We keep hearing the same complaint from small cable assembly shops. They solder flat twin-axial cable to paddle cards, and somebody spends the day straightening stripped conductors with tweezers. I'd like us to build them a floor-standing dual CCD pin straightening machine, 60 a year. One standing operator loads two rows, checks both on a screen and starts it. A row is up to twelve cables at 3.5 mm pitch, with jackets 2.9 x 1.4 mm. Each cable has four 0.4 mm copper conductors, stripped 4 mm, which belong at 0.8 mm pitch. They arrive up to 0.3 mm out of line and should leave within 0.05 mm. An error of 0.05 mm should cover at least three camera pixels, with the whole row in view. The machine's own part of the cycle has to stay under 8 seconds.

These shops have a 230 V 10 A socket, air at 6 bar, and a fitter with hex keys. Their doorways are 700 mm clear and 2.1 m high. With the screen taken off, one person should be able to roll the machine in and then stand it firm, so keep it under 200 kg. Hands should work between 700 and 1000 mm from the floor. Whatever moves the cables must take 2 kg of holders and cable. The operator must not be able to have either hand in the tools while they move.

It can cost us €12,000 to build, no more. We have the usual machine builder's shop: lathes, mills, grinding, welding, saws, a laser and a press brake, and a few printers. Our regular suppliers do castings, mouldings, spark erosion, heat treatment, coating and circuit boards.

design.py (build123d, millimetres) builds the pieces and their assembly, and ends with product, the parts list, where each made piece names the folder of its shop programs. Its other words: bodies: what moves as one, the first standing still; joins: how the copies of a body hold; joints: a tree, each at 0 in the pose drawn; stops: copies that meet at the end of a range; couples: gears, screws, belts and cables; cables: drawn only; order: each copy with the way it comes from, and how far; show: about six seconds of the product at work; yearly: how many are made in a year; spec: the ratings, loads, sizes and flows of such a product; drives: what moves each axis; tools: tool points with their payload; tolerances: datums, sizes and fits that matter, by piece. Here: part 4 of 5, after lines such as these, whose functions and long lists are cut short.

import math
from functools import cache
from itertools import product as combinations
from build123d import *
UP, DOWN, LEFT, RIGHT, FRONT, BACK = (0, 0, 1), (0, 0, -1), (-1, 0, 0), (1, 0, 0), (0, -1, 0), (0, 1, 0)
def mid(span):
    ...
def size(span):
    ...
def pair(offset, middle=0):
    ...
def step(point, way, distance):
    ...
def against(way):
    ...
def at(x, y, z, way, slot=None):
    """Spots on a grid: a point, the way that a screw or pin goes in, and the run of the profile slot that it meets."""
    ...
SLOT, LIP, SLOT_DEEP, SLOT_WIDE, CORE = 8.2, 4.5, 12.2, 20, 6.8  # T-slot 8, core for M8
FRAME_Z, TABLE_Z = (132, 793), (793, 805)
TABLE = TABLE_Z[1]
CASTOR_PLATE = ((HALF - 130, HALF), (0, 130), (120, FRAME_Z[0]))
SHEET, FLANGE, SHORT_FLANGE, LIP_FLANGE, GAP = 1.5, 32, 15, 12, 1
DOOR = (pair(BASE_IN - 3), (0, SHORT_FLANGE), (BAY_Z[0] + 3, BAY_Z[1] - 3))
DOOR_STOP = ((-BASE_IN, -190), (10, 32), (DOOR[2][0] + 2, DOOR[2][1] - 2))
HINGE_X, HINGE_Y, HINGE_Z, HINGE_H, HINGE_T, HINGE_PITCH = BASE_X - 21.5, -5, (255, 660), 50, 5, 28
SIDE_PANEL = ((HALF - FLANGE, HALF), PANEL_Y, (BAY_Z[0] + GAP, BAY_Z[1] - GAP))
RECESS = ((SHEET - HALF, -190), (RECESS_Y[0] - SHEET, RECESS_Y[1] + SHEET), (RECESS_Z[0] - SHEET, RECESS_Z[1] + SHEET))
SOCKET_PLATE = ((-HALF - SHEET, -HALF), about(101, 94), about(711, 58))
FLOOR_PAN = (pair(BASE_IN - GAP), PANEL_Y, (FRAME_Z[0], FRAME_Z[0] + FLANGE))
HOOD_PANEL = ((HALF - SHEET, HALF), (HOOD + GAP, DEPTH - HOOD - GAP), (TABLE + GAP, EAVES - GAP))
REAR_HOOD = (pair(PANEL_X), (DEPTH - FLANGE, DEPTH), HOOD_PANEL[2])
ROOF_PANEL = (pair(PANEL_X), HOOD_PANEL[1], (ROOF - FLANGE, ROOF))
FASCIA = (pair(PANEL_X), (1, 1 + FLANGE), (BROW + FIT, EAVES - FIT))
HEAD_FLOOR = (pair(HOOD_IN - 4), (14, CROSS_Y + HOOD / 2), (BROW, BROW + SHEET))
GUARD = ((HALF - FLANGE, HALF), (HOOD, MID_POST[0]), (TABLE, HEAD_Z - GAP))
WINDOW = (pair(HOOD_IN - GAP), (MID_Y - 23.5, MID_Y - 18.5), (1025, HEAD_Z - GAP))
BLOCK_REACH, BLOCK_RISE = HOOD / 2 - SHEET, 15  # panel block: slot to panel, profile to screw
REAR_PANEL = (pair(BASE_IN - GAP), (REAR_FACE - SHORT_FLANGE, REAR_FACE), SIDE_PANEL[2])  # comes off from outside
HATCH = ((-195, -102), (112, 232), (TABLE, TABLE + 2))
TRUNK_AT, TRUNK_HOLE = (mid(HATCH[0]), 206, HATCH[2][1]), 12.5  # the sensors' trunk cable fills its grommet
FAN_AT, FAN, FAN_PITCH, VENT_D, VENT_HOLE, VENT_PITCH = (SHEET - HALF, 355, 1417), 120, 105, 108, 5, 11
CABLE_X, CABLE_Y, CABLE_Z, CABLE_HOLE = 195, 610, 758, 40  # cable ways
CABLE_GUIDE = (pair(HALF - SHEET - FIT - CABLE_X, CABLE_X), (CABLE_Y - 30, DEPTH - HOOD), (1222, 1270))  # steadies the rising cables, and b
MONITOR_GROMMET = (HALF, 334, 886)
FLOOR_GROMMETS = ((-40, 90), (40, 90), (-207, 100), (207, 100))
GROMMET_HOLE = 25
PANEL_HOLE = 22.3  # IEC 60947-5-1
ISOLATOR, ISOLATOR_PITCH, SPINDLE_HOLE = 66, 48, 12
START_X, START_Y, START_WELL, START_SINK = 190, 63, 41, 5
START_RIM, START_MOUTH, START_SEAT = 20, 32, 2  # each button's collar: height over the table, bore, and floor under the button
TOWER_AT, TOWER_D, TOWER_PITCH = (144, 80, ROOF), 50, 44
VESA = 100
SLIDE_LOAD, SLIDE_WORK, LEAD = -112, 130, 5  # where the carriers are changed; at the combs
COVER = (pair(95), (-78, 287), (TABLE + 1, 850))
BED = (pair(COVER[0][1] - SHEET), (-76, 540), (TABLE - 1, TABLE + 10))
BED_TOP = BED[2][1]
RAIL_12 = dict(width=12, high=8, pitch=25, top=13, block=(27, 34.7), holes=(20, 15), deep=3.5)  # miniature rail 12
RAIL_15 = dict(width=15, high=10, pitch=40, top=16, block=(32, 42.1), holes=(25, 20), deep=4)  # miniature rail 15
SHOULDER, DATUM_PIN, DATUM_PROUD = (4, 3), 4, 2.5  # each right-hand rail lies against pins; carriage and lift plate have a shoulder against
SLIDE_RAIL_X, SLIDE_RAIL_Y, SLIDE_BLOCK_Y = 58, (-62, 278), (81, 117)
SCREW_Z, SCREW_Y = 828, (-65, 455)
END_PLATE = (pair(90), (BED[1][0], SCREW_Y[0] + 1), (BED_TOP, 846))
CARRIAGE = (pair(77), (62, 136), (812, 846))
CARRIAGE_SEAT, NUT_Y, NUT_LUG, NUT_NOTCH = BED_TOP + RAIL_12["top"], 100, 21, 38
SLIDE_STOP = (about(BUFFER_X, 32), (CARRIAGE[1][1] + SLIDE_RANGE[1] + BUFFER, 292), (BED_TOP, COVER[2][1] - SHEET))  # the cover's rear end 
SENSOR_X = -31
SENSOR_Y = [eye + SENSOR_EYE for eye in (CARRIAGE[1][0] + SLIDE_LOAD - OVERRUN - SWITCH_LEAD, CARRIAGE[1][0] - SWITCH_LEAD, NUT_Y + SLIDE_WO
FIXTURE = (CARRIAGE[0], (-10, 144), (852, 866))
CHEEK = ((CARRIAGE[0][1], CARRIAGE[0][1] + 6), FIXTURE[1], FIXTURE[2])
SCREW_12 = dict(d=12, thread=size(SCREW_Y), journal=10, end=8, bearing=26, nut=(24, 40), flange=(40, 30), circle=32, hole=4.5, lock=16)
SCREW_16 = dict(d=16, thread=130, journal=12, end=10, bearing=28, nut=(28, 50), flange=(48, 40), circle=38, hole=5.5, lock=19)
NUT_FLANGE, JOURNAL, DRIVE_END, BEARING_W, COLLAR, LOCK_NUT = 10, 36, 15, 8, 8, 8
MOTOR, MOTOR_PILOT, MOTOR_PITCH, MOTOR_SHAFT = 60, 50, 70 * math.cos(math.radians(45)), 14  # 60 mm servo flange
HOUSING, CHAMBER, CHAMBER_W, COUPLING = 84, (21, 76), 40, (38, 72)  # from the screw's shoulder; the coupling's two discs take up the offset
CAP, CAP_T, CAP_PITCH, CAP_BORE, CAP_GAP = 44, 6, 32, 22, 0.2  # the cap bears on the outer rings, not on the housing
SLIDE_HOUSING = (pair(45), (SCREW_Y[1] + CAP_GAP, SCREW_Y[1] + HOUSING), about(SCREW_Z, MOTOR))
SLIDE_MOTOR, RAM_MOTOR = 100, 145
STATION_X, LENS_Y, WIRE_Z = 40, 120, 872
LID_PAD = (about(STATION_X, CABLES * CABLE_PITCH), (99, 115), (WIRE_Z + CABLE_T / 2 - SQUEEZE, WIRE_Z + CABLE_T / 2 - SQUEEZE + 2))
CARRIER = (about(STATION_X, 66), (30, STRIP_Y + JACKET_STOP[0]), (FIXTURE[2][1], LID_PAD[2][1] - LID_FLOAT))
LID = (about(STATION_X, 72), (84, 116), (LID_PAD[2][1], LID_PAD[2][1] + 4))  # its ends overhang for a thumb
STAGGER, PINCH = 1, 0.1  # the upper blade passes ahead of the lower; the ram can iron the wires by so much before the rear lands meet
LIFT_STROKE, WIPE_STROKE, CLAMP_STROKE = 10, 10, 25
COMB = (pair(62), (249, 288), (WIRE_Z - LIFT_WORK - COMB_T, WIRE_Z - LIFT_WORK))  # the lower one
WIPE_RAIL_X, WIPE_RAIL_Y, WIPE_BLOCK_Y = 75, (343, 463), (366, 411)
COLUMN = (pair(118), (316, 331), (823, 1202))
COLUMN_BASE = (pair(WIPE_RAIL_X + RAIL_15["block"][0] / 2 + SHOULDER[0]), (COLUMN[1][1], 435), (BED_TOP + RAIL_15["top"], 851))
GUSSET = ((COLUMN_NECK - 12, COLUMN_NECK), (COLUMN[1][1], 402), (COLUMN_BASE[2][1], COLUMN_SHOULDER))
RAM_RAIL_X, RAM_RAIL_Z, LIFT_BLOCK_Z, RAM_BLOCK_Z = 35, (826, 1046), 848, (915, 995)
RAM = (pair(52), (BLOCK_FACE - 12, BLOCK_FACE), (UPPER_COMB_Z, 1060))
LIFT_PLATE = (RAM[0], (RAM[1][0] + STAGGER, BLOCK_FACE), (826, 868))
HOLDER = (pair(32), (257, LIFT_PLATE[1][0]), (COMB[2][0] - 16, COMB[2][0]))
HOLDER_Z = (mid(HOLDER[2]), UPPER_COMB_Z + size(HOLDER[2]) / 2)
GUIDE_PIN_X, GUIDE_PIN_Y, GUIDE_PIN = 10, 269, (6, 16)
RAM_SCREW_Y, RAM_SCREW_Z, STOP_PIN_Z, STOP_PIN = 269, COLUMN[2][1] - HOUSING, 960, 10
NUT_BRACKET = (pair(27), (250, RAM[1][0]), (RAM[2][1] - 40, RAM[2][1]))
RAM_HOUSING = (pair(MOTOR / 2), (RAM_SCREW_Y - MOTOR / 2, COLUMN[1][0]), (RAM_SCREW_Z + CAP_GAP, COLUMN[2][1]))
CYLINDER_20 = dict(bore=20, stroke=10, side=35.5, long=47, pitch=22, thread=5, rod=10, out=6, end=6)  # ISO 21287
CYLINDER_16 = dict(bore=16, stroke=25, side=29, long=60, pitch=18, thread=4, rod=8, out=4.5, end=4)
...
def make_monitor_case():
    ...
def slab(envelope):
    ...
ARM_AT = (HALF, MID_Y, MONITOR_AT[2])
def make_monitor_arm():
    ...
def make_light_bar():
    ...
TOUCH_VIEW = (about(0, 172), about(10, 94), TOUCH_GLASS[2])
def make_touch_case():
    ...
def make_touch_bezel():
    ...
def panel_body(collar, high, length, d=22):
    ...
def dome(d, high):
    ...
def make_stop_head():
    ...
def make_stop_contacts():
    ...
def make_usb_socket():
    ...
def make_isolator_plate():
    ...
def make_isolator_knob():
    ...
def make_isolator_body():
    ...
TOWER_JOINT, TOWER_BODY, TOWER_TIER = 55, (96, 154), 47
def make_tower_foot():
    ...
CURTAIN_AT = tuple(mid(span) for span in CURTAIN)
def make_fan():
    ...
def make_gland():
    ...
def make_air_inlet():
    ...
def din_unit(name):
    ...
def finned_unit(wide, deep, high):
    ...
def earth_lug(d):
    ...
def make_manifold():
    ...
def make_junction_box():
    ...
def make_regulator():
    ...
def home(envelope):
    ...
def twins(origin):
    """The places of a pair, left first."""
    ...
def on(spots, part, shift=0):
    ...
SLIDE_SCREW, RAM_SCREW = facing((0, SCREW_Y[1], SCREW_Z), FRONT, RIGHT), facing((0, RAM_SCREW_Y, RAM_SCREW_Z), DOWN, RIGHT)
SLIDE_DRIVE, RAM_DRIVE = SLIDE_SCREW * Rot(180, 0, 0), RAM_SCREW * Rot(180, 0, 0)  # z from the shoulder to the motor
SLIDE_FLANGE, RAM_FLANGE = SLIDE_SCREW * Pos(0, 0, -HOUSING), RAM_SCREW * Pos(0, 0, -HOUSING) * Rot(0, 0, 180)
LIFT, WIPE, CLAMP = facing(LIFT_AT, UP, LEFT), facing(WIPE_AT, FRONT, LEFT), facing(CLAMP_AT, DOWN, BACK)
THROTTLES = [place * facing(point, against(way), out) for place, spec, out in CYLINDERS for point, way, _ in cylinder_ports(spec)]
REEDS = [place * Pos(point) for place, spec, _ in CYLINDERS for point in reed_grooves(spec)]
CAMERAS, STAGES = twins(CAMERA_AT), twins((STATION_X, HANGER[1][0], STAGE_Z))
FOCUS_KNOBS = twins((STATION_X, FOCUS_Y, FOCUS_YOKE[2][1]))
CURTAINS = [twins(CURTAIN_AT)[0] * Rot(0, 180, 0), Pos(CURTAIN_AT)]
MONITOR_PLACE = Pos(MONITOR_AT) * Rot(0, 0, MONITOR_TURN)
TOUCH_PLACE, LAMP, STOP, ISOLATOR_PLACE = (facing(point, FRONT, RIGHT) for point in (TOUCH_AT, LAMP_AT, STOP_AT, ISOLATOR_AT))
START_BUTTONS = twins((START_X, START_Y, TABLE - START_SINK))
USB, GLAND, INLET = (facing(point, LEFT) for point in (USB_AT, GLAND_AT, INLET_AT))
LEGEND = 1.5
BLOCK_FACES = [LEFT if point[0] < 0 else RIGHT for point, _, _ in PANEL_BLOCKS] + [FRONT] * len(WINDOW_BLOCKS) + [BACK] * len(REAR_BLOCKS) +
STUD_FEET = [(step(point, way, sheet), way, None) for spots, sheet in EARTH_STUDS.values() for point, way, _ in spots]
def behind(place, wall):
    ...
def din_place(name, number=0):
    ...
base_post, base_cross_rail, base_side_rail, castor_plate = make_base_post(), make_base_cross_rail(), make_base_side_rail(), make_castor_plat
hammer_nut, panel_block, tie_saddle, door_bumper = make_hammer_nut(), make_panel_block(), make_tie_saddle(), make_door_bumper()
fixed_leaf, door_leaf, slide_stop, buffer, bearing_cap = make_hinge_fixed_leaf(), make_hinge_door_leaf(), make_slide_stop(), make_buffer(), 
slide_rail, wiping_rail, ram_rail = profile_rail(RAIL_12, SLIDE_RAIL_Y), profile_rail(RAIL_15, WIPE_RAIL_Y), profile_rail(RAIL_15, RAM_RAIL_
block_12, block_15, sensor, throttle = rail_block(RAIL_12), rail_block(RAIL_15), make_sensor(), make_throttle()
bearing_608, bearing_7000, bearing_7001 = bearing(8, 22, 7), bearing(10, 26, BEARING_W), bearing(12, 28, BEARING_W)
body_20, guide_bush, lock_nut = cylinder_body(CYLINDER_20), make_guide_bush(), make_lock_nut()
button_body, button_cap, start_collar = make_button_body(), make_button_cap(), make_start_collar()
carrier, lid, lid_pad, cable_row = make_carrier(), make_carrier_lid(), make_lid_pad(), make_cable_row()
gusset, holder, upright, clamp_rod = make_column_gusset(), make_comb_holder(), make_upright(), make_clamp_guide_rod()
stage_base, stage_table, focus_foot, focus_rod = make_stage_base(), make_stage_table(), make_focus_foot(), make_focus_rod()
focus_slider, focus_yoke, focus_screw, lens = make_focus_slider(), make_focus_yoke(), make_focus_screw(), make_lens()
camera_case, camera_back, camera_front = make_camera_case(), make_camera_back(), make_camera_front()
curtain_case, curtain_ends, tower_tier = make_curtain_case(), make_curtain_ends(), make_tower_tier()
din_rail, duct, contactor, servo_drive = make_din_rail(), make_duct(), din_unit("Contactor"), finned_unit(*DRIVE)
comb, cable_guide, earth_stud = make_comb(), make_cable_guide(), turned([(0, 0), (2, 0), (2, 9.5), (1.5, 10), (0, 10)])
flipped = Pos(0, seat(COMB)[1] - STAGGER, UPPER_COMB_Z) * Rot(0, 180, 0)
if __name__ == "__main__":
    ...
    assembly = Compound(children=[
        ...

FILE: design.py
        *[facing(point, against(way), slot) * hammer_nut for point, way, slot in NUT_SPOTS],  # Hammer nut
        *slot_strips("Base post strip"),  # Base post strip
        *slot_strips("Lower hinge strip"),  # Lower hinge strip
        *slot_strips("Middle hinge strip"),  # Middle hinge strip
        *slot_strips("Upper hinge strip"),  # Upper hinge strip
        *slot_strips("Base cross strip"),  # Base cross strip
        *slot_strips("Base side strip"),  # Base side strip
        *slot_strips("Rear post strip"),  # Rear post strip
        *slot_strips("Mid post strip"),  # Mid post strip
        *slot_strips("Inner post strip"),  # Inner post strip
        *slot_strips("Head side strip"),  # Head side strip
        *slot_strips("Head post strip"),  # Head post strip
        *slot_strips("Head rail strip"),  # Head rail strip
        *slot_strips("Roof rail strip"),  # Roof rail strip
        *slot_strips("Rear rail strip"),  # Rear rail strip

        home(DOOR) * make_door(),  # Door-1
        home(DOOR_STOP) * make_door_stop(),  # Door stop-1
        *[Pos(HINGE_X, HINGE_Y, z) * fixed_leaf for z in HINGE_Z],  # Hinge fixed leaf
        *[Pos(HINGE_X, HINGE_Y, z) * door_leaf for z in HINGE_Z],  # Hinge door leaf
        *on(HINGE_DOOR_SCREWS.spots, nut(5, 8, 4.7), HINGE_T + SHEET),  # Hinge nut
        Pos(LOCK_AT) * make_lock_case(),  # Lock case-1
        Pos(LOCK_AT) * make_lock_handle(),  # Lock handle-1
        Pos(LOCK_AT) * make_lock_button(),  # Lock button-1
        Pos(LOCK_AT) * make_lock_cam(),  # Lock cam-1
        *on(BUMPER_SCREWS.spots, door_bumper, SHEET),  # Door bumper
        home(LEFT_PANEL) * make_left_base_panel(),  # Left base panel-1
        home(RECESS) * make_air_recess(),  # Air recess-1
        home(SOCKET_PLATE) * make_socket_plate(),  # Socket plate-1
        home(SIDE_PANEL) * make_right_base_panel(),  # Right base panel-1
        home(REAR_PANEL) * make_rear_base_panel(),  # Rear base panel-1
        home(FLOOR_PAN) * make_floor_pan(),  # Floor pan-1
        home(BACKPLATE) * make_backplate(),  # Backplate-1
        home(LEFT_HOOD) * make_left_hood_panel(),  # Left hood panel-1
        home(HOOD_PANEL) * make_right_hood_panel(),  # Right hood panel-1
        home(REAR_HOOD) * make_rear_hood_panel(),  # Rear hood panel-1
        home(ROOF_PANEL) * make_roof_panel(),  # Roof panel-1
        home(FASCIA) * make_fascia(),  # Fascia-1
        home(HEAD_FLOOR) * make_head_floor(),  # Head floor-1
        home(LEFT_GUARD) * make_left_guard(),  # Left guard-1
        home(GUARD) * make_right_guard(),  # Right guard-1
        home(WINDOW) * make_window(),  # Window-1
        *on(WINDOW_SCREWS.spots, ring(WINDOW_SLEEVE, 4.2, size(WINDOW[1]))),  # Window sleeve
        home(HATCH) * make_table_hatch(),  # Table hatch-1
        *on(at(*TRUNK_AT, DOWN), grommet(TRUNK_HOLE, size(HATCH[2]))),  # Hatch grommet
        *[facing(step(point, way, BLOCK_FOOT), against(way), out) * panel_block for (point, way, _), out in zip(BLOCK_SCREWS.spots, BLOCK_FACES)],  # Panel block
        *on(SOCKET_NUTS, clinch_nut(3)),  # Socket nut
        *[place * cable_guide for place in twins(CABLE_GUIDE)],  # Cable guide
        *on(at(pair(CABLE_X), CABLE_Y, CABLE_GUIDE[2][1], DOWN), grommet(CABLE_HOLE, BACKPLATE_T)),  # Guide grommet
        *on(SADDLE_SCREWS.spots, tie_saddle, SHEET),  # Tie saddle
        *on(at(pair(CABLE_X), CABLE_Y, TABLE, DOWN), grommet(CABLE_HOLE, size(TABLE_Z))),  # Table grommet
        *on(at(pair(CABLE_X), PLATE_Y, CABLE_Z, BACK), grommet(CABLE_HOLE, BACKPLATE_T)),  # Backplate grommet
        *on(at(*MONITOR_GROMMET, LEFT), make_monitor_grommet()),  # Monitor grommet
        *on([((x, y, HEAD_FLOOR[2][1]), DOWN, None) for x, y in FLOOR_GROMMETS] + AIR_HOLES, grommet(GROMMET_HOLE, SHEET)),  # Small grommet

        home(BED) * make_bed(),  # Bed-1
        *[facing((x, mid(SLIDE_RAIL_Y), BED_TOP), UP, BACK) * slide_rail for x in pair(SLIDE_RAIL_X)],  # Slide rail
        *[facing((x, y, BED_TOP), UP, BACK) * block_12 for x in pair(SLIDE_RAIL_X) for y in SLIDE_BLOCK_Y],  # Slide block
        home(END_PLATE) * make_end_plate(),  # End plate-1
        *[place * slide_stop for place in twins(SLIDE_STOP)],  # Slide stop
        *on(BUFFERS, buffer),  # Buffer
        home(CARRIAGE) * make_carriage(),  # Carriage-1
        SLIDE_SCREW * ball_screw(SCREW_12, True),  # Slide ball screw-1
        facing((0, NUT_Y, SCREW_Z), FRONT, RIGHT) * ball_nut(SCREW_12),  # Slide ball nut-1
        SLIDE_SCREW * Pos(0, 0, size(SCREW_Y)) * bearing_608[0],  # End bearing inner ring-1
        SLIDE_SCREW * Pos(0, 0, size(SCREW_Y)) * bearing_608[1],  # End bearing outer ring-1
        SLIDE_SCREW * Pos(0, 0, size(SCREW_Y) + 7.05) * make_circlip(),  # Circlip-1
        home(SLIDE_HOUSING) * make_slide_housing(),  # Slide housing-1
        *[SLIDE_DRIVE * Pos(0, 0, s) * bearing_7000[0] for s in (0, BEARING_W)],  # Slide bearing inner ring
        *[SLIDE_DRIVE * Pos(0, 0, s) * bearing_7000[1] for s in (0, BEARING_W)],  # Slide bearing outer ring
        *[drive * Pos(0, 0, -CAP_T) * bearing_cap for drive in (SLIDE_DRIVE, RAM_DRIVE)],  # Bearing cap
        SLIDE_DRIVE * Pos(0, 0, 2 * BEARING_W) * make_slide_collar(),  # Slide collar-1
        SLIDE_DRIVE * Pos(0, 0, 2 * BEARING_W + COLLAR) * bearing_nut(SCREW_12),  # Slide lock nut-1
        SLIDE_DRIVE * Pos(0, 0, COUPLING[0]) * coupling(SCREW_12["end"]),  # Slide coupling-1
        SLIDE_FLANGE * servo_stator(SLIDE_MOTOR),  # Slide motor stator-1
        SLIDE_FLANGE * servo_rotor(SLIDE_MOTOR),  # Slide motor rotor-1
        *[Pos(SENSOR_X, y, BED_TOP) * sensor for y in SENSOR_Y],  # Slide sensor
        *[facing(point, FRONT, (out[2], 0, 0)) * sensor for point, out in RAM_SENSORS],  # Ram sensor
        *on(END_PLATE_PINS + SLIDE_HOUSING_PINS + RAM_HOUSING_PINS + COMB_PINS + CLAMP_PINS + HOLDER_PINS + COLUMN_PINS, dowel(4, 16)),  # Dowel
        *on(SLIDE_DATUM + WIPE_DATUM + RAM_DATUM, dowel(DATUM_PIN, 12)),  # Datum pin
        home(COVER) * make_slide_cover(),  # Slide cover-1
        home(CHEEK) * make_fixture_cheek(),  # Fixture cheek-1
        twins(CHEEK)[0] * make_left_fixture_cheek(),  # Left fixture cheek-1
        home(FIXTURE) * make_fixture_plate(),  # Fixture plate-1
        *on(CARRIER_PINS, dowel(6, 16)),  # Carrier pin
        *[place * carrier for place in twins(CARRIER)],  # Carrier

        *on(LID_PINS, dowel(4, 10)),  # Lid pin
        *on(MAGNETS, dowel(6, 3)),  # Magnet
        *on(HOLD_DOWNS[0] + HOLD_DOWNS[1], dowel(8, 3)),  # Hold-down magnet
        *[place * lid for place in twins(LID)],  # Carrier lid
        *[place * lid_pad for place in twins(LID_PAD)],  # Lid pad
        *[place * cable_row for place in twins((STATION_X, LENS_Y, WIRE_Z))],  # Cable row

        *[facing((x, mid(WIPE_RAIL_Y), BED_TOP), UP, BACK) * wiping_rail for x in pair(WIPE_RAIL_X)],  # Wiping rail
        *[facing((x, y, BED_TOP), UP, BACK) * block_15 for x in pair(WIPE_RAIL_X) for y in WIPE_BLOCK_Y],  # Wiping block
        home(WIPE_BRACKET) * make_cylinder_bracket(),  # Cylinder bracket-1
        WIPE * body_20,  # Wiping cylinder body-1
        WIPE * Pos(0, 0, WIPE_STROKE) * cylinder_rod(CYLINDER_20, WIPE_STUD),  # Wiping cylinder rod-1
        *on(at(WIPE_AT[0], COLUMN_BASE[1][1], WIPE_AT[2], BACK), nut(8, 13, ROD_NUT)),  # Wiping rod nut
        home(COLUMN_BASE) * make_column_base(),  # Column base-1
        home(COLUMN) * make_column_plate(),  # Column plate-1
        *[place * gusset for place in twins(GUSSET)],  # Column gusset
        *[facing((x, COLUMN[1][0], mid(RAM_RAIL_Z)), FRONT, UP) * ram_rail for x in pair(RAM_RAIL_X)],  # Ram rail
        *[facing((x, COLUMN[1][0], z), FRONT, UP) * block_15 for z in (LIFT_BLOCK_Z, *RAM_BLOCK_Z) for x in pair(RAM_RAIL_X)],  # Ram block
        *on(at(0, COLUMN[1][1] - 1, STOP_PIN_Z, FRONT), dowel(STOP_PIN, 40)),  # Stop pin
        home(RAM) * make_ram_plate(),  # Ram plate-1
        home(NUT_BRACKET) * make_nut_bracket(),  # Nut bracket-1
        RAM_SCREW * ball_screw(SCREW_16, False),  # Ram ball screw-1
        facing((0, RAM_SCREW_Y, RAM[2][1]), DOWN, RIGHT) * ball_nut(SCREW_16),  # Ram ball nut-1
        home(RAM_HOUSING) * make_ram_housing(),  # Ram housing-1
        *[RAM_DRIVE * Pos(0, 0, s) * bearing_7001[0] for s in (0, BEARING_W)],  # Ram bearing inner ring
        *[RAM_DRIVE * Pos(0, 0, s) * bearing_7001[1] for s in (0, BEARING_W)],  # Ram bearing outer ring
        RAM_DRIVE * Pos(0, 0, 2 * BEARING_W) * make_ram_collar(),  # Ram collar-1
        RAM_DRIVE * Pos(0, 0, 2 * BEARING_W + COLLAR) * bearing_nut(SCREW_16),  # Ram lock nut-1
        RAM_DRIVE * Pos(0, 0, COUPLING[0]) * coupling(SCREW_16["end"]),  # Ram coupling-1
        RAM_FLANGE * servo_stator(RAM_MOTOR),  # Ram motor stator-1
        RAM_FLANGE * servo_rotor(RAM_MOTOR),  # Ram motor rotor-1
        home(LIFT_PLATE) * make_lift_plate(),  # Lift plate-1
        home(LINK) * make_lift_link(),  # Lift link-1
        LIFT * body_20,  # Lift cylinder body-1
        LIFT * cylinder_rod(CYLINDER_20),  # Lift cylinder rod-1
        home(LIFT_STOP) * make_lift_stop(),  # Lift stop-1
        Pos(0, SETTING_Y, LIFT_STOP[2][1]) * nut(6, 10, 5.2),  # Lift setting nut-1
        *[Pos(0, mid(HOLDER[1]) - k * STAGGER, z - size(HOLDER[2]) / 2) * holder for k, z in enumerate(HOLDER_Z)],  # Comb holder
        home(COMB) * comb,  # Comb-1
        flipped * comb,  # Comb-2
        *on(GUIDE_PINS, dowel(*GUIDE_PIN)),  # Guide pin

        *[place * upright for place in twins(UPRIGHT)],  # Upright
        home(BRIDGE) * make_bridge(),  # Bridge-1
        *[place * guide_bush for place in twins((CLAMP_ROD_X, CLAMP_Y, BRIDGE[2][1]))],  # Guide bush
        CLAMP * cylinder_body(CYLINDER_16),  # Clamp cylinder body-1
        CLAMP * cylinder_rod(CYLINDER_16),  # Clamp cylinder rod-1
        Pos(0, CLAMP_Y, YOKE[2][1]) * make_clamp_spacer(),  # Clamp spacer-1
        *[place * clamp_rod for place in twins((CLAMP_ROD_X, CLAMP_Y, YOKE[2][1]))],  # Clamp guide rod
        home(YOKE) * make_clamp_yoke(),  # Clamp yoke-1
        home(CLAMP_PLATE) * make_clamp_plate(),  # Clamp plate-1
        home(CLAMP_BAR) * make_clamp_bar(),  # Clamp bar-1
        home(PAD) * make_clamp_pad(),  # Clamp pad-1
        *[place * throttle for place in THROTTLES],  # Throttle
        *[place * dowel(4, 20) for place in REEDS],  # Reed switch

        home(HANGER) * make_camera_hanger(),  # Camera hanger-1
        *[place * stage_base for place in STAGES],  # Stage base
        *[place * stage_table for place in STAGES],  # Stage table
        *[place * focus_foot for place in twins(FOCUS_FOOT)],  # Focus foot
        *[Pos(x, FOCUS_Y, FOCUS_FOOT[2][1]) * focus_rod for station in pair(STATION_X) for x in pair(FOCUS_ROD_X, station)],  # Focus rod
        *[place * focus_slider for place in twins(FOCUS_SLIDER)],  # Focus slider
        *[place * focus_yoke for place in twins(FOCUS_YOKE)],  # Focus yoke
        *[place * focus_screw for place in FOCUS_KNOBS],  # Focus screw
        *[behind(place, size(FOCUS_YOKE[2]) + 0.1) * lock_nut for place in FOCUS_KNOBS],  # Focus nut
        *[place * camera_case for place in CAMERAS],  # Camera case
        *[place * camera_back for place in CAMERAS],  # Camera back
        *[place * camera_front for place in CAMERAS],  # Camera front
        *[place * Pos(0, 0, -6) * lens for place in CAMERAS],  # Lens
        Pos(LIGHT_AT) * make_light_bar(),  # Light bar-1
        Pos(ARM_AT) * make_monitor_arm(),  # Monitor arm-1
        MONITOR_PLACE * make_monitor_case(),  # Monitor case-1
        MONITOR_PLACE * slab(SCREEN),  # Monitor screen-1

        TOUCH_PLACE * make_touch_case(),  # Touch panel case-1
        TOUCH_PLACE * make_touch_bezel(),  # Touch panel bezel-1
        TOUCH_PLACE * slab(TOUCH_VIEW),  # Touch panel screen-1
        LAMP * panel_body(29, 3, 40),  # Power lamp body-1
        LAMP * Pos(0, 0, 3) * dome(23, 6),  # Power lamp lens-1
        STOP * ring(62, PANEL_HOLE, LEGEND),  # Stop legend plate-1
        STOP * Pos(0, 0, LEGEND) * panel_body(30, 11, 15),  # Emergency stop body-1
        STOP * Pos(0, 0, LEGEND + 11) * make_stop_head(),  # Emergency stop head-1
        behind(STOP, SHEET) * make_stop_contacts(),  # Emergency stop contacts-1
        ISOLATOR_PLACE * make_isolator_plate(),  # Isolator plate-1
        ISOLATOR_PLACE * make_isolator_knob(),  # Isolator knob-1
        ISOLATOR_PLACE * make_isolator_body(),  # Isolator body-1
        *[place * Pos(0, 0, -START_SEAT) * start_collar for place in START_BUTTONS],  # Start collar
        *[place * button_body for place in START_BUTTONS],  # Start button body
        *[place * Pos(0, 0, START_SINK + 2) * button_cap for place in START_BUTTONS],  # Start button cap
        USB * make_usb_socket(),  # USB socket-1
        *[behind(place, wall) * nut(22, 26, 5) for place, wall in [(LAMP, SHEET), (USB, SHEET), *[(button, size(TABLE_Z) - START_SINK) for button in START_BUTTONS]]],  # Panel nut
        Pos(TOWER_AT) * make_tower_foot(),  # Tower foot-1
        Pos(step(TOWER_AT, UP, TOWER_BODY[1])) * tower_tier,  # Tower green tier-1
        Pos(step(TOWER_AT, UP, TOWER_BODY[1] + TOWER_TIER)) * tower_tier,  # Tower amber tier-1
        Pos(step(TOWER_AT, UP, TOWER_BODY[1] + 2 * TOWER_TIER)) * tower_tier,  # Tower red tier-1
        *[place * curtain_case for place in CURTAINS],  # Light curtain case
        *[place * curtain_ends for place in CURTAINS],  # Light curtain ends
        facing(FAN_AT, RIGHT) * make_fan(),  # Fan-1
        GLAND * make_gland(),  # Mains gland-1
        behind(GLAND, SHEET) * nut(20, 26, 6),  # Gland nut-1
        INLET * make_air_inlet(),  # Air inlet-1
        behind(INLET, SHEET) * nut(16, 19, 5),  # Air inlet nut-1

        *[Pos(0, PLATE_Y, z) * din_rail for z in DIN_Z],  # DIN rail
        *[place * duct for place in [Pos(0, PLATE_Y, z) for z in DUCT_Z] + [Pos(x, PLATE_Y, DUCT_MID) * Rot(0, 90, 0) for x in pair(CABLE_X)]],  # Wiring duct
        din_place("Circuit breaker") * din_unit("Circuit breaker"),  # Circuit breaker-1
        din_place("Mains filter") * din_unit("Mains filter"),  # Mains filter-1
        din_place("Power supply") * din_unit("Power supply"),  # Power supply-1
        *[din_place("Contactor", number) * contactor for number in range(2)],  # Contactor
        din_place("Safety relay") * din_unit("Safety relay"),  # Safety relay-1
        din_place("Two-hand relay") * din_unit("Two-hand relay"),  # Two-hand relay-1
        din_place("Fuse terminals") * din_unit("Fuse terminals"),  # Fuse terminals-1
        din_place("Controller") * din_unit("Controller"),  # Controller-1
        din_place("Terminal blocks") * din_unit("Terminal blocks"),  # Terminal blocks-1
        *[Pos(x, PLATE_Y, DRIVE_Z) * servo_drive for x in DRIVE_X],  # Servo drive
        Pos(COMPUTER_X, PLATE_Y, DRIVE_Z) * finned_unit(*COMPUTER),  # Vision computer-1
        facing(BOARD_AT, FRONT, RIGHT) * make_valve_board(),  # Valve board-1
        *[facing(step(point, way, BOARD[2] + STANDOFF + BACKPLATE_T), FRONT) * ring(4.2, 3, STANDOFF + BACKPLATE_T) for point, way, _ in BOARD_SCREWS.spots],  # Standoff
        *on(PLATE_NUTS, clinch_nut(4)),  # Backplate nut
        *[facing(step(point, way, EARTH_LUG), against(way), BACK) * earth_lug(5) for point, way, _ in TABLE_EARTH.spots + FRAME_EARTH.spots],  # Large earth lug
        *on([spots[0] for spots, _ in EARTH_STUDS.values()], earth_stud),  # Earth stud
        *[facing(point, way, UP) * earth_lug(STUD) for point, way, _ in STUD_FEET],  # Earth lug
        *on(STUD_FEET, flange_nut(), EARTH_LUG),  # Earth nut
        home(MANIFOLD) * make_manifold(),  # Valve manifold-1
        home(JUNCTION) * make_junction_box(),  # Sensor junction box-1
        Pos(REGULATOR_AT) * make_regulator(),  # Filter regulator-1

        *screws(CROSS_JOINTS),  # Base cross rail screw
        *screws(SIDE_JOINTS),  # Base side rail screw
        *screws(POST_FEET),  # Hood post screw
        *screws(MID_JOINTS),  # Mid post screw
        *screws(HOOD_JOINTS),  # Hood cross rail screw
        *screws(ROOF_JOINTS),  # Roof rail screw
        *screws(HEAD_JOINTS),  # Head post screw
        *screws(BRACKETS),  # Corner bracket screw
        *screws(CASTOR_POSTS),  # Castor plate screw
        *screws(CASTOR_SLOTS),  # Castor plate slot screw
        *screws(TABLE_SCREWS),  # Table screw
        *screws(SIDE_SCREWS),  # Side panel screw
        *screws(REAR_SCREWS),  # Rear panel screw
        *screws(FLOOR_SCREWS),  # Floor pan screw
        *screws(BACKPLATE_SCREWS),  # Backplate screw
        *screws(DOOR_STOP_SCREWS),  # Door stop screw
        *screws(HINGE_POST_SCREWS),  # Hinge post screw
        *screws(HINGE_DOOR_SCREWS),  # Hinge door screw, thread lock
        *screws(CAM_SCREW),  # Lock cam screw, thread lock
        *screws(BUMPER_SCREWS),  # Door bumper screw
        *screws(SOCKET_SCREWS),  # Socket plate screw
        *screws(REAR_HOOD_SCREWS),  # Rear hood screw
        *screws(ROOF_SCREWS),  # Roof screw
        *screws(FASCIA_SCREWS),  # Fascia screw
        *screws(HEAD_FLOOR_SCREWS),  # Head floor screw
        *screws(GUARD_SCREWS),  # Guard screw
        *screws(GUARD_FEET),  # Guard foot screw
        *screws(GUARD_TOPS),  # Guard top screw
        *screws(GUIDE_SCREWS),  # Cable guide screw
        *screws(BLOCK_SCREWS),  # Panel block screw
        *screws(HOOD_PANEL_SCREWS),  # Hood panel screw
        *screws(WINDOW_SCREWS),  # Window screw
        *screws(FAN_SCREWS),  # Fan screw
        *screws(SADDLE_SCREWS),  # Tie saddle screw
        *screws(HATCH_SCREWS),  # Hatch screw
        *screws(ISOLATOR_SCREWS),  # Isolator screw
        *screws(TOWER_SCREWS),  # Tower screw
        *screws(CURTAIN_SCREWS),  # Light curtain screw
        *screws(LIGHT_SCREWS),  # Light bar screw
        *screws(ARM_SCREWS),  # Monitor arm screw
        *screws(VESA_SCREWS),  # Monitor screw
        *screws(BED_SCREWS),  # Bed screw
        *screws(SLIDE_RAIL_SCREWS),  # Slide rail screw
        *screws(CARRIAGE_SCREWS),  # Carriage screw
        *screws(END_PLATE_SCREWS),  # End plate screw
        *screws(SLIDE_STOP_SCREWS),  # Slide stop screw
        *screws(SLIDE_NUT_SCREWS),  # Slide nut screw
        *screws(SLIDE_HOUSING_SCREWS),  # Slide housing screw
        *screws(SLIDE_CAP_SCREWS),  # Slide cap screw
        *screws(SLIDE_MOTOR_SCREWS),  # Slide motor screw
        *screws(SENSOR_SCREWS),  # Sensor screw
        *screws(COVER_SCREWS),  # Slide cover screw
        *screws(CHEEK_SCREWS),  # Cheek screw
        *screws(FIXTURE_SCREWS),  # Fixture screw
        *screws(WIPE_RAIL_SCREWS),  # Wiping rail screw
        *screws(COLUMN_BASE_SCREWS),  # Column base screw
        *screws(COLUMN_SCREWS),  # Column screw
        *screws(GUSSET_SCREWS),  # Gusset screw
        *screws(RAM_RAIL_SCREWS),  # Ram rail screw
        *screws(RAM_SCREWS),  # Ram plate screw
        *screws(LIFT_SCREWS),  # Lift plate screw
        *screws(BRACKET_SCREWS),  # Nut bracket screw
        *screws(RAM_NUT_SCREWS),  # Ram nut screw
        *screws(RAM_HOUSING_SCREWS),  # Ram housing screw
        *screws(RAM_CAP_SCREWS),  # Ram cap screw
        *screws(RAM_MOTOR_SCREWS),  # Ram motor screw
        *screws(HOLDER_SCREWS),  # Comb holder screw
        *screws(COMB_SCREWS),  # Comb screw
        *screws(LINK_SCREWS),  # Lift link screw
        *screws(LIFT_STOP_SCREWS),  # Lift stop screw
        *screws(SETTING_SCREW),  # Lift setting screw
        *screws(LIFT_ROD_SCREW),  # Lift rod screw, thread lock
        *screws(LIFT_CYLINDER_SCREWS),  # Lift cylinder screw
        *screws(WIPE_CYLINDER_SCREWS),  # Wiping cylinder screw
        *screws(WIPE_BRACKET_SCREWS),  # Cylinder bracket screw
        *screws(UPRIGHT_SCREWS),  # Upright screw
        *screws(BRIDGE_SCREWS),  # Bridge screw
        *screws(CLAMP_CYLINDER_SCREWS),  # Clamp cylinder screw
        *screws(CLAMP_ROD_SCREWS),  # Guide rod screw
        *screws(CLAMP_PISTON_SCREW),  # Clamp piston screw, thread lock
        *screws(CLAMP_PLATE_SCREWS),  # Clamp plate screw

        *screws(CLAMP_BAR_SCREWS),  # Clamp bar screw
        *screws(BAR_EDGE_SCREWS),  # Clamp bar edge screw
        *screws(HANGER_SCREWS),  # Camera hanger screw
        *screws(STAGE_SCREWS),  # Stage screw
        *screws(FOCUS_FOOT_SCREWS),  # Focus foot screw
        *screws(FOCUS_ROD_SCREWS),  # Focus rod screw
        *screws(CAMERA_SCREWS),  # Camera screw
        *screws(DIN_SCREWS),  # DIN rail screw
        *screws(DUCT_SCREWS),  # Duct screw
        *screws(UNIT_SCREWS),  # Drive screw, thread lock
        *screws(BOARD_SCREWS),  # Board screw
        *screws(MANIFOLD_SCREWS),  # Manifold screw
        *screws(JUNCTION_SCREWS),  # Junction box screw
        *screws(REGULATOR_SCREWS),  # Regulator screw
        *screws(TABLE_EARTH),  # Table earth screw, thread lock
        *screws(FRAME_EARTH),  # Frame earth screw, thread lock
    ])


# ---------------------------------------------------------------- pieces
PROFILE, ALUMINIUM, PAINTED = ("aluminium 6063-T6", "#c6d0d7 anodised aluminium"), ("aluminium 6061-T6", "aluminium"), ("steel DC01", "#bbcacf paint")
BLACK_ALUMINIUM, SHAFT, TURNED = ("aluminium 6061-T6", "black anodised"), ("hardened shaft steel", "chrome"), ("steel C45", "blackened steel")
MADE = {
    PROFILE: ["Base post", "Base cross rail", "Base side rail", "Rear post", "Mid post", "Head post", "Hood cross rail", "Roof rail", "Head rail", "Round rail"],
    PAINTED: ["Door", "Door stop", "Left base panel", "Air recess", "Socket plate", "Right base panel", "Rear base panel", "Floor pan", "Left hood panel", "Right hood panel",
              "Rear hood panel", "Roof panel", "Fascia", "Head floor", "Left guard", "Right guard", "Table hatch"],
    ALUMINIUM: ["Bed", "End plate", "Slide stop", "Carriage", "Slide housing", "Bearing cap", "Fixture plate", "Carrier", "Cylinder bracket", "Column base", "Column plate",
                "Column gusset", "Ram plate", "Nut bracket", "Ram housing", "Lift plate", "Lift link", "Comb holder", "Upright", "Bridge", "Clamp yoke", "Clamp plate", "Clamp bar",
                "Focus foot", "Focus yoke", "Lift stop"],
    BLACK_ALUMINIUM: ["Fixture cheek", "Left fixture cheek", "Camera hanger", "Focus slider"],
    SHAFT: ["Clamp guide rod", "Focus rod"],
    TURNED: ["Slide collar", "Ram collar", "Clamp spacer", "Start collar"],
    ("mild steel S235", "#bbcacf paint"): ["Castor plate"],
    ("mild steel S235", "#b4bbbf nickel"): ["Table", "Carrier lid"],
    ("galvanised steel DX51D", "zinc steel"): ["Backplate", "Cable guide"],
    ("stainless steel 304", "stainless steel"): ["Slide cover"],
    ("wear steel 450 HB", "blackened steel"): ["Comb"],
    ("acrylic", "#2b261c clear"): ["Window"],
    ("rubber", "#8a5a2a rubber"): ["Clamp pad", "Lid pad"],
    ("FR4", "green"): ["Valve board"],
}
STEEL, ZINC, ALLOY = ("bearing steel", "ground steel"), ("mild steel", "zinc steel"), ("aluminium", "aluminium")
BLACK, GREY, RUBBER = ("pa6", "black plastic"), ("abs", "#c9ced0 plastic"), ("rubber", "black rubber")


def bought(name, look, grams, *threads):
    return {"bought": name, "material": look[0], "finish": look[1], "grams": grams, **({"threads": [thread for some in threads for thread in some]} if threads else {})}


def taps(spots, d, depth, pitch=None, male=False):
    return [{"male": male, "d": d, "pitch": pitch or PITCH[d], "from": point, "to": step(point, way, depth)} for point, way, _ in spots]


def stem(d, pitch, start, end):
    return taps(axial(start), d, end - start, pitch, True)


def within(spots, origin):
    return [(step(point, origin, -1), way, slot) for point, way, slot in spots]


PIECES = {name: {"folder": name.lower().replace(" ", "_"), "material": material, "finish": finish} for (material, finish), names in MADE.items() for name in names}
PIECES["Focus slider"]["threads"] = taps(within(at(STATION_X, FOCUS_Y, FOCUS_SLIDER[2][1] - 8, DOWN), seat(FOCUS_SLIDER)), 6, 16)


def cylinder_pieces(name, spec, grams, stud=0):
    sold, top = f"compact air cylinder {spec['bore']} x {spec['stroke']}, {'male' if stud else 'female'} rod end, magnetic piston, nitrile seals", spec["long"] + spec["out"]
    return {f"{name} cylinder body": bought(sold, ALLOY, grams, taps(cylinder_taps(spec), spec["thread"], 2 * spec["thread"]), taps(cylinder_ports(spec), 5, 4.5)),
            f"{name} cylinder rod": bought(sold, ("stainless steel", "chrome"), 24, stem(8, PITCH[8], top, top + stud) if stud else taps(axial(top, DOWN), spec["end"], 2 * spec["end"] + 2))}


def servo_pieces(name, spec, motor, grams):
    sold, bearings = f"ball screw and nut {spec['d']} x {LEAD}, thread {spec['thread']} long", f"angular contact ball bearing 700{(spec['journal'] - 10) // 2}, {spec['journal']} x {spec['bearing']} x {BEARING_W}"
    return {f"{name} ball screw": bought(sold, STEEL, grams[0], stem(spec["journal"], 1, -JOURNAL, -22)),
            f"{name} ball nut": bought(sold, STEEL, grams[1]),
            f"{name} bearing inner ring": bought(bearings, STEEL, 6), f"{name} bearing outer ring": bought(bearings, STEEL, 14),
            f"{name} lock nut": bought(f"bearing lock nut M{spec['journal']} x 1 with set screw", ("steel", "blackened steel"), 12, taps(axial(), spec["journal"], LOCK_NUT, 1)),
            f"{name} coupling": bought(f"clamp coupling with two discs, 30 x 34, bores {spec['end']} and {MOTOR_SHAFT}, 4 N m", ALLOY, 48),
            f"{name} motor stator": bought(motor, ("aluminium", "black paint"), grams[2]), f"{name} motor rotor": bought(motor, STEEL, grams[3])}


def rail_pieces(name, rail, span, grams):
    sold = f"profile rail and carriage miniature {rail['width']}, standard, {size(span)} long"
    return {f"{name} rail": bought(sold, STEEL, round(grams[0] * size(span))), f"{name} block": bought(sold, STEEL, grams[1], taps(block_taps(rail), 3, rail["deep"] + 0.5))}


CASTOR, HINGE, LOCK = "swivel castor 84 x 34 with levelling foot, M12 stem, 100 kg", "aluminium profile hinge 62 x 50", "flush swing handle lock 39 x 122"
CAMERA_NAME, STAGE_NAME = "industrial camera 12 megapixel, 1/1.7 inch, C-mount, USB 3, 5 V 3 W", "dovetail stage 48 x 48, 20 travel, with pinion knob and lock"
TOUCH_NAME, TOWER_NAME, CURTAIN_NAME = "touch panel 7 inch, 24 V 6 W", "signal tower 50, three tiers, folding foot, 24 V 3 W", "safety light curtain type 4, 14 mm, 24 V 3 W"
STOP_NAME, ISOLATOR_NAME, MONITOR_NAME = "emergency stop mushroom for a 22 mm hole, head 40, turn to release, 24 V", "rotary isolator switch 25 A 230 V, 2-pole", "monitor 25 inch, VESA 100, 24 V 20 W"
RESET_NAME, START_NAME = "illuminated push button 22 mm, momentary, 24 V LED", "panel push button 22 mm, momentary, 1 NO + 1 NC, 24 V"
BOUGHT = {
    "Castor fork": bought(CASTOR, ZINC, 760, stem(12, PITCH[12], 0, size(CASTOR_PLATE[2]))), "Castor hub": bought(CASTOR, ("pa6", "#ddd8c8 plastic"), 60),
    "Castor tyre": bought(CASTOR, ("polyurethane", "#7a1626 plastic"), 110),
    "Post cap": bought("profile end cap 40 x 40", BLACK, 5), "Round cap": bought("profile end cap, quarter round 40", BLACK, 4),
    **{name: bought(f"slot cover strip for profile slot 8, cut to {length:g}", ("pp", "#c2ccd2 plastic"), round(0.016 * length, 1)) for name, (length, _) in STRIPS.items()},
    "Corner bracket": bought("profile corner bracket 38 x 38 x 28", ALLOY, 32),
    "Hammer nut": bought("hammer nut with spring ball for profile 40, slot 8, M5, steel", ZINC, 5, taps(axial(2.2, DOWN), 5, 7.2)),
    "Panel block": bought("profile panel mounting block, M4", ALLOY, 26, taps(at(BLOCK_REACH, 0, BLOCK_RISE, LEFT), 4, 10)),
    "Hinge fixed leaf": bought(HINGE, ALLOY, 28), "Hinge door leaf": bought(HINGE, ALLOY, 22), "Hinge nut": {"bought": "ISO4032 M5"},
    "Lock case": bought(LOCK, ("zinc", "satin chrome"), 150), "Lock handle": bought(LOCK, ("zinc", "satin chrome"), 90, taps(at(0, CAM_Y + CAM_T - 0.2, 0, FRONT), 5, 9)), "Lock button": bought(LOCK, ("abs", "#1c5f96 plastic"), 2),
    "Lock cam": bought("flat cam for a swing handle lock, 50 long", ZINC, 25),
    "Door bumper": bought("rubber buffer 15 x 30, tapped M4", RUBBER, 9, taps(axial(), 4, 9)),
    "Tie saddle": bought("cable tie saddle, tapped M3", GREY, 2, taps(axial(), 3, 7)),
    "Table grommet": bought("rubber grommet for a 40 mm hole, 12 mm panel", RUBBER, 9),
    **dict.fromkeys(("Backplate grommet", "Guide grommet"), bought("rubber grommet for a 40 mm hole, 2 mm panel", RUBBER, 4)),
    "Hatch grommet": bought("rubber grommet for a 12.5 mm hole, 2 mm panel, bore 6", RUBBER, 0.7),
    "Monitor grommet": bought("rubber membrane grommet for a 40 mm hole, 1.5 mm panel", RUBBER, 5), "Small grommet": bought("rubber grommet for a 25 mm hole, 1.5 mm panel", RUBBER, 2),
    **rail_pieces("Slide", RAIL_12, SLIDE_RAIL_Y, (0.65, 34)), **rail_pieces("Wiping", RAIL_15, WIPE_RAIL_Y, (1.06, 59)), **rail_pieces("Ram", RAIL_15, RAM_RAIL_Z, (1.06, 59)),
    **servo_pieces("Slide", SCREW_12, "AC servo motor 200 W 230 V, 0.64 N m, 3000 rpm, 17-bit encoder", (470, 137, 700, 250)),
    **servo_pieces("Ram", SCREW_16, "AC servo motor 400 W 230 V, 1.27 N m, 3000 rpm, 17-bit encoder, brake 1.3 N m 24 V", (235, 220, 1350, 400)),
    **cylinder_pieces("Lift", CYLINDER_20, 130), **cylinder_pieces("Wiping", CYLINDER_20, 130, WIPE_STUD), **cylinder_pieces("Clamp", CYLINDER_16, 110),
    "End bearing inner ring": {"bought": "BEARING 608"}, "End bearing outer ring": {"bought": "BEARING 608"},
    "Circlip": bought("shaft circlip DIN 471 8 x 0.8, groove 7.6 x 0.9", ("spring steel", "blackened steel"), 0.2) | {"flexible": True},
    "Buffer": bought("rubber buffer 10 x 6, M4 stud", RUBBER, 2, stem(4, PITCH[4], 0, 6)),
    **dict.fromkeys(("Slide sensor", "Ram sensor"), bought("inductive proximity sensor 12 x 12 x 28, top face, 4 mm on all metals, slotted, 24 V", BLACK, 12)),
    "Datum pin": {"bought": "ISO2338 4x12"}, "Guide pin": bought("hardened dowel pin {} m6 x {}, steel, ISO 8734".format(*GUIDE_PIN), STEEL, 3.5),
    "Lift setting nut": {"bought": "ISO4032 M6"}, "Wiping rod nut": {"bought": "ISO4035 M8"}, "Hold-down magnet": {"bought": "MAGNET 8x3"},
    "Dowel": {"bought": "ISO2338 4x16"}, "Carrier pin": {"bought": "ISO2338 6x16"}, "Lid pin": {"bought": "ISO2338 4x10"}, "Stop pin": bought(f"hardened dowel pin {STOP_PIN} m6 x 40, steel, ISO 8734", STEEL, 24),
    "Window sleeve": bought("spacer sleeve 6 x 4.2 x 5", ("brass", "nickel"), 0.6), "Magnet": {"bought": "MAGNET 6x3"},
    "Cable row": bought("twelve stripped twin-axial cables, conductors 0.4", ("copper", "gold"), 11) | {"prop": True},
    "Guide bush": bought("flanged sintered bush 10 x 16 x 18, flange 22 x 3", ("sintered bronze", "bronze"), 18),
    "Throttle": bought("push-in elbow with exhaust throttle, M5, 4 mm tube", BLACK, 7, stem(5, PITCH[5], -3.5, 0)),
    "Reed switch": bought("cylinder reed switch for a 4 mm groove, 24 V", BLACK, 0.6),
    "Stage base": bought(STAGE_NAME, ALLOY, 70, taps(at(pair(16), 0, pair(18), FRONT), 4, 7)), "Stage table": bought(STAGE_NAME, ALLOY, 50, taps(at(pair(10), -STAGE_T, 0, BACK), 4, 7)),
    "Focus screw": bought(f"knurled thumb screw DIN 464 M6 x {FOCUS_SCREW}", ("stainless steel", "stainless steel"), 44, stem(6, 1, -FOCUS_SCREW, -6)),
    "Focus nut": {"bought": "ISO7040 M6"},
    "Camera case": bought(CAMERA_NAME, ("aluminium", "#c4162c paint"), 120, taps(within([(step(point, way, 15), way, None) for point, way, _ in CAMERA_SCREWS.spots[4:]], CAMERA_AT), 3, 6)),
    "Camera back": bought(CAMERA_NAME, ALLOY, 25), "Camera front": bought(CAMERA_NAME, ("aluminium", "black paint"), 25, taps(axial(-6), 25.4, 6, 0.794)),
    "Lens": bought("macro lens 35 mm, C-mount", ("aluminium", "black paint"), 170, stem(25.4, 0.794, 0, 4)),
    "Light bar": bought("LED light bar 300, dimmable, 24 V 5 W", ("aluminium", "white plastic"), 90, taps(at(pair(130), 0, 0, DOWN), 4, 9)),
    "Monitor arm": bought("monitor arm, two links, VESA 100, 8 kg", ("aluminium", "black paint"), 1500),
    "Monitor case": bought(MONITOR_NAME, ("abs", "black plastic"), 1700, taps(at(pair(VESA / 2), MONITOR_T, pair(VESA / 2), FRONT), 4, 10)),
    "Monitor screen": bought(MONITOR_NAME, ("glass", "#24401f plastic"), 1300),
    "Touch panel case": bought(TOUCH_NAME, GREY, 480), "Touch panel bezel": bought(TOUCH_NAME, ("pc", "#3d4a6e plastic"), 20), "Touch panel screen": bought(TOUCH_NAME, ("glass", "#b5e6cc plastic"), 120),
    "Power lamp body": bought(RESET_NAME, ("brass", "chrome"), 26, stem(22, 1.5, -14, 0)), "Power lamp lens": bought(RESET_NAME, ("pc", "#ffe2bd plastic"), 2),
    "Stop legend plate": bought("emergency stop legend plate 60", ("abs", "#f0dc1e plastic"), 4),
    "Emergency stop body": bought(STOP_NAME, BLACK, 14, stem(22, 1.5, -15, 0)), "Emergency stop head": bought(STOP_NAME, ("pa6", "#dc2a22 plastic"), 14),
    "Emergency stop contacts": bought("contact block 2 NC with fixing collar, 22 mm", GREY, 32, taps(axial(), 22, 13, 1.5)),
    "Isolator plate": bought(ISOLATOR_NAME, ("abs", "#d8bc28 plastic"), 20), "Isolator knob": bought(ISOLATOR_NAME, ("pa6", "#b01420 plastic"), 22),
    "Isolator body": bought(ISOLATOR_NAME, BLACK, 150, taps(at(pair(ISOLATOR_PITCH / 2), pair(ISOLATOR_PITCH / 2), -SHEET, DOWN), 4, 12)),
    "Start button body": bought(START_NAME, ("stainless steel", "stainless steel"), 40, stem(22, 1.5, -14, 0)),
    "Start button cap": bought(START_NAME, ("pc", "#12a585 plastic"), 1),
    "USB socket": bought("double USB panel socket 22 mm", GREY, 14, stem(22, 1.5, -14, 0)),
    "Panel nut": bought("panel nut M22 x 1.5", GREY, 3, taps(axial(), 22, 5, 1.5)),
    "Tower foot": bought(TOWER_NAME, ("abs", "#d5dadc plastic"), 190, taps(at(pair(TOWER_PITCH / 2), 0, 0, UP), 4, 11)),
    **{f"Tower {colour} tier": bought(TOWER_NAME, ("pc", f"{code} plastic"), 45) for colour, code in (("green", "#0ea546"), ("amber", "#e9dc55"), ("red", "#dc1a1e"))},
    "Light curtain case": bought(CURTAIN_NAME, ("aluminium", "#f2bf0c paint"), 110),
    "Light curtain ends": bought(CURTAIN_NAME, BLACK, 70, taps(within([(step(point, way, SHEET), way, None) for point, way, _ in CURTAIN_SCREWS.spots[2:]], CURTAIN_AT), 4, 10)),
    "Fan": bought("axial fan 120 x 120 x 25, 24 V 4 W", BLACK, 170, taps(at(pair(FAN_PITCH / 2), pair(FAN_PITCH / 2), 0, UP), 4, 12)),
    "Mains gland": bought("cable gland M20 x 1.5, nylon", BLACK, 12, stem(20, 1.5, -10, 0)), "Gland nut": bought("gland lock nut M20 x 1.5", BLACK, 3, taps(axial(), 20, 6, 1.5)),
    "Air inlet": bought("bulkhead push-in fitting M16 x 1, 8 mm tube", ("brass", "brass"), 36, stem(16, 1, -12, 0)),
    "Air inlet nut": bought("bulkhead nut M16 x 1", ("brass", "brass"), 5, taps(axial(), 16, 5, 1)),
    "DIN rail": bought(f"top hat rail 35 x 7.5, {DIN_L} long", ZINC, 110), "Wiring duct": bought("slotted wiring duct 40 x 50, 340 long", ("pvc", "grey plastic"), 110),
    "Circuit breaker": bought("circuit breaker 2-pole C10, 230 V 10 A", GREY, 220), "Mains filter": bought("mains filter 230 V 10 A, DIN rail", GREY, 260),
    "Power supply": bought("DIN rail power supply 230 V to 24 V 150 W", ALLOY, 620), "Contactor": bought("safety contactor 2-pole 20 A, coil 24 V", GREY, 210),
    "Safety relay": bought("safety relay, two channels, manual reset, 24 V", ("pa6", "yellow plastic"), 190), "Fuse terminals": bought("fuse terminals, two of 2 A and one of 4 A, 24 V", GREY, 120),
    "Two-hand relay": bought("two-hand safety relay type III C, with light curtain inputs, four safety outputs, 24 V", ("pa6", "yellow plastic"), 190),
    "Controller": bought("programmable controller, 24 inputs, 16 outputs, two pulse axes, 24 V 10 W", ("abs", "dark grey plastic"), 650),
    "Terminal blocks": bought("terminal blocks, 30 ways, 2.5 mm2", GREY, 320), "Servo drive": bought("AC servo drive 400 W 230 V, 2.8 A, 8.4 A peak, safe torque off, dynamic brake, separate control supply", ("aluminium", "dark grey plastic"), 900),
    "Vision computer": bought("fanless vision computer, 24 V 30 W", ("aluminium", "black paint"), 1300), "Standoff": {"bought": "STANDOFF M3x10"},
    "Earth lug": bought("ring terminal M4, earth", ("copper", "tin"), 1), "Large earth lug": bought("ring terminal M5, earth", ("copper", "tin"), 1.5), "Earth stud": {"bought": "STUD M4x10"},
    "Earth nut": bought("serrated flange nut M4, class 8, zinc plated", ZINC, 1.5, taps(axial(), STUD, 4.6)), "Backplate nut": {"bought": "CLINCH M4"}, "Socket nut": {"bought": "CLINCH M3"},
    "Valve manifold": bought("manifold with three 5/2 solenoid valves, 24 V 2.5 W", ALLOY, 720), "Sensor junction box": bought("sensor junction box, twelve ports, 24 V", BLACK, 130),
    "Filter regulator": bought("filter regulator G1/4 with gauge, shut-off and dump valve 24 V, and pressure switch", ("aluminium", "light grey plastic"), 560, taps(at(0, pair(12), 0, LEFT), 4, 9)),
    **{job.name: {"bought": f"{job.standard} M{job.d}x{job.length}", "finish": "zinc steel"} for job in Screws.jobs},
}


# ---------------------------------------------------------------- order of assembly
def copies(name, count=1, first=1):
    return [f"{name}-{number}" for number in range(first, first + count)]


def one(*names, number=1):
    return [f"{name}-{number}" for name in names]


def of(job, part=slice(None)):
    return copies(job.name, len(job.spots))[part]


def put(names, way=None, travel=None):
    return [{"put": names} | ({"from": way, "travel": travel} if way else {})]


def drive(job, part=slice(None), then=(), clear=2):
    """Screws go in along their own axes, those of one direction in one step. Inside the cabinet they come by further moves, given for the right-hand ones."""
    sets = {}
    for name, (point, way, _) in list(zip(of(job), job.spots))[part]:
        sets.setdefault((way, math.copysign(1, point[0]) if then else 0), []).append(name)
    return [{"put": names, "path": [step((0, 0, 0), way, -job.length - clear), *[(side * x, y, z) for x, y, z in then]]} for (way, side), names in sets.items()]


def nuts(job, part=slice(None)):
    """Each hammer nut drops into its slot and turns a quarter."""
    return [{"put": [f"Hammer nut-{job.first_nut + k + 1}"], "turn": {"at": point, "axis": way, "angle": 90}, "from": against(way), "travel": SLOT_DEEP + 4} for k, (point, way, _) in list(enumerate(job.nuts))[part]]


def aside(name, steps, way=None, travel=None):
    return [{"group": name, "steps": steps}] + put([f"@{name}"], way, travel)


def bearing_pair(name, way):
    return [made for number in (2, 1) for made in put(one(f"{name} bearing inner ring", f"{name} bearing outer ring", number=number), way, 20)]


def drive_end(name, way, motor_screws):
    return (put(one(f"{name} collar"), way, 80) + put(one(f"{name} lock nut"), way, 70) + put(one(f"{name} coupling"), way, 60)
            + put(one(f"{name} motor stator", f"{name} motor rotor"), way, 40) + drive(motor_screws))


def air_cylinder(name, number, rear):
    return put(one(f"{name} cylinder body", f"{name} cylinder rod")) + put(copies("Reed switch", 2, 2 * number - 1), rear, 62)


def throttles(number, way):
    return put(copies("Throttle", 2, 2 * number - 1), way, 6)


def earthing(number, way):
    return put(one("Earth stud", number=number), against(way), 12) + put(one("Earth lug", number=number), way, 12) + put(one("Earth nut", number=number), way, 12)


def base_rails(level):
    half = slice(4 * level, 4 * level + 4)
    return [(f"Base cross rail-{2 * level + k + 1}", drive(CROSS_JOINTS, slice(half.start + 2 * k, half.start + 2 * k + 2))) for k in range(2)] + \
           [(f"Base side rail-{2 * level + k + 1}", drive(SIDE_JOINTS, slice(half.start + 2 * k, half.start + 2 * k + 2))) for k in range(2)]


def camera_steps(k):
    n, two, four = k + 1, slice(2 * k, 2 * k + 2), slice(4 * k, 4 * k + 4)
    slider = put(one("Focus slider", number=n)) + put(one("Camera case", "Camera back", "Camera front", number=n), FRONT, 10) + drive(CAMERA_SCREWS, four)
    yoke = put(one("Focus yoke", number=n)) + put(one("Focus screw", number=n), UP, FOCUS_SCREW + 4) + put(one("Focus nut", number=n), DOWN, FOCUS_SCREW)
    steps = (put(one("Focus foot", number=n)) + put(copies("Focus rod", 2, 2 * k + 1), UP, 10) + drive(FOCUS_ROD_SCREWS, slice(4 * k, 4 * k + 2))
             + aside(f"camera {n}", slider, UP, 200) + aside(f"focus yoke {n}", yoke, UP, FOCUS_SCREW + 4) + drive(FOCUS_ROD_SCREWS, slice(4 * k + 2, 4 * k + 4)))
    return aside(f"camera mount {n}", steps, FRONT, 200) + drive(FOCUS_FOOT_SCREWS, two) + put(one("Lens", number=n), DOWN, 8)


DIN_COPIES = [f"{name}-1" for name in DIN_UNITS] + ["Contactor-2"]

FRAME_STEPS = (
    put(one("Base post")) + [made for k, (rail, ends) in enumerate(base_rails(0)) for made in aside(f"lower rail {k + 1}", put([rail]) + ends, DOWN, 60)]
    + put(copies("Base post", 3, 2), UP, 60) + [made for k, (rail, ends) in enumerate(base_rails(1)) for made in aside(f"upper rail {k + 1}", put([rail]) + ends, UP, 60)]
    + nuts(CASTOR_SLOTS) + put(copies("Castor plate", 4), DOWN, 10) + drive(CASTOR_POSTS) + drive(CASTOR_SLOTS)
    + put(copies("Castor fork", 4) + copies("Castor hub", 4) + copies("Castor tyre", 4), DOWN, 20))
BACKPLATE_STEPS = (
    put(one("Backplate")) + put(copies("Backplate nut", len(PLATE_NUTS)), BACK, 4) + earthing(1, FRONT) + put(copies("Standoff", 4), BACK, 14) + put(copies("Backplate grommet", 2), FRONT, 8) + put(copies("DIN rail", 2) + copies("Wiring duct", 4), FRONT, 10)
    + drive(DIN_SCREWS) + drive(DUCT_SCREWS) + [made for name in DIN_COPIES for made in put([name], FRONT, 60)] + put(copies("Servo drive", 2) + one("Vision computer", "Valve board"), FRONT, 60)
    + drive(UNIT_SCREWS) + drive(BOARD_SCREWS))
LEFT_PANEL_STEPS = (
    put(one("Left base panel")) + put(one("Air recess"), RIGHT, 40) + put(copies("Socket nut", 4), RIGHT, 4) + put(copies("Small grommet", 2, 5), RIGHT, 8) + put(one("Filter regulator"), LEFT, 90) + drive(REGULATOR_SCREWS) + put(one("Mains gland", "Air inlet"), LEFT, 24)
    + put(one("Gland nut", "Air inlet nut"), RIGHT, 24) + aside("socket", put(one("Socket plate")) + put(one("USB socket"), LEFT, 24) + put(["Panel nut-2"], RIGHT, 24), LEFT, 26) + drive(SOCKET_SCREWS))
DOOR_STEPS = (
    nuts(HINGE_POST_SCREWS)
    + aside("door", put(one("Door")) + earthing(3, LEFT) + put(copies("Hinge fixed leaf", 2) + copies("Hinge door leaf", 2), FRONT, 10) + drive(HINGE_DOOR_SCREWS) + put(copies("Hinge nut", 4), BACK, 18)
            + put(copies("Door bumper", 2), BACK, 18) + drive(BUMPER_SCREWS) + put(one("Lock case", "Lock handle", "Lock button"), FRONT, 44), FRONT, 44)
    + drive(HINGE_POST_SCREWS) + [{"put": one("Lock cam"), "path": [(0, 40, 0), (0, 0, 340)]}] + drive(CAM_SCREW, then=[(0, 40, 0), (0, 0, 340)]))
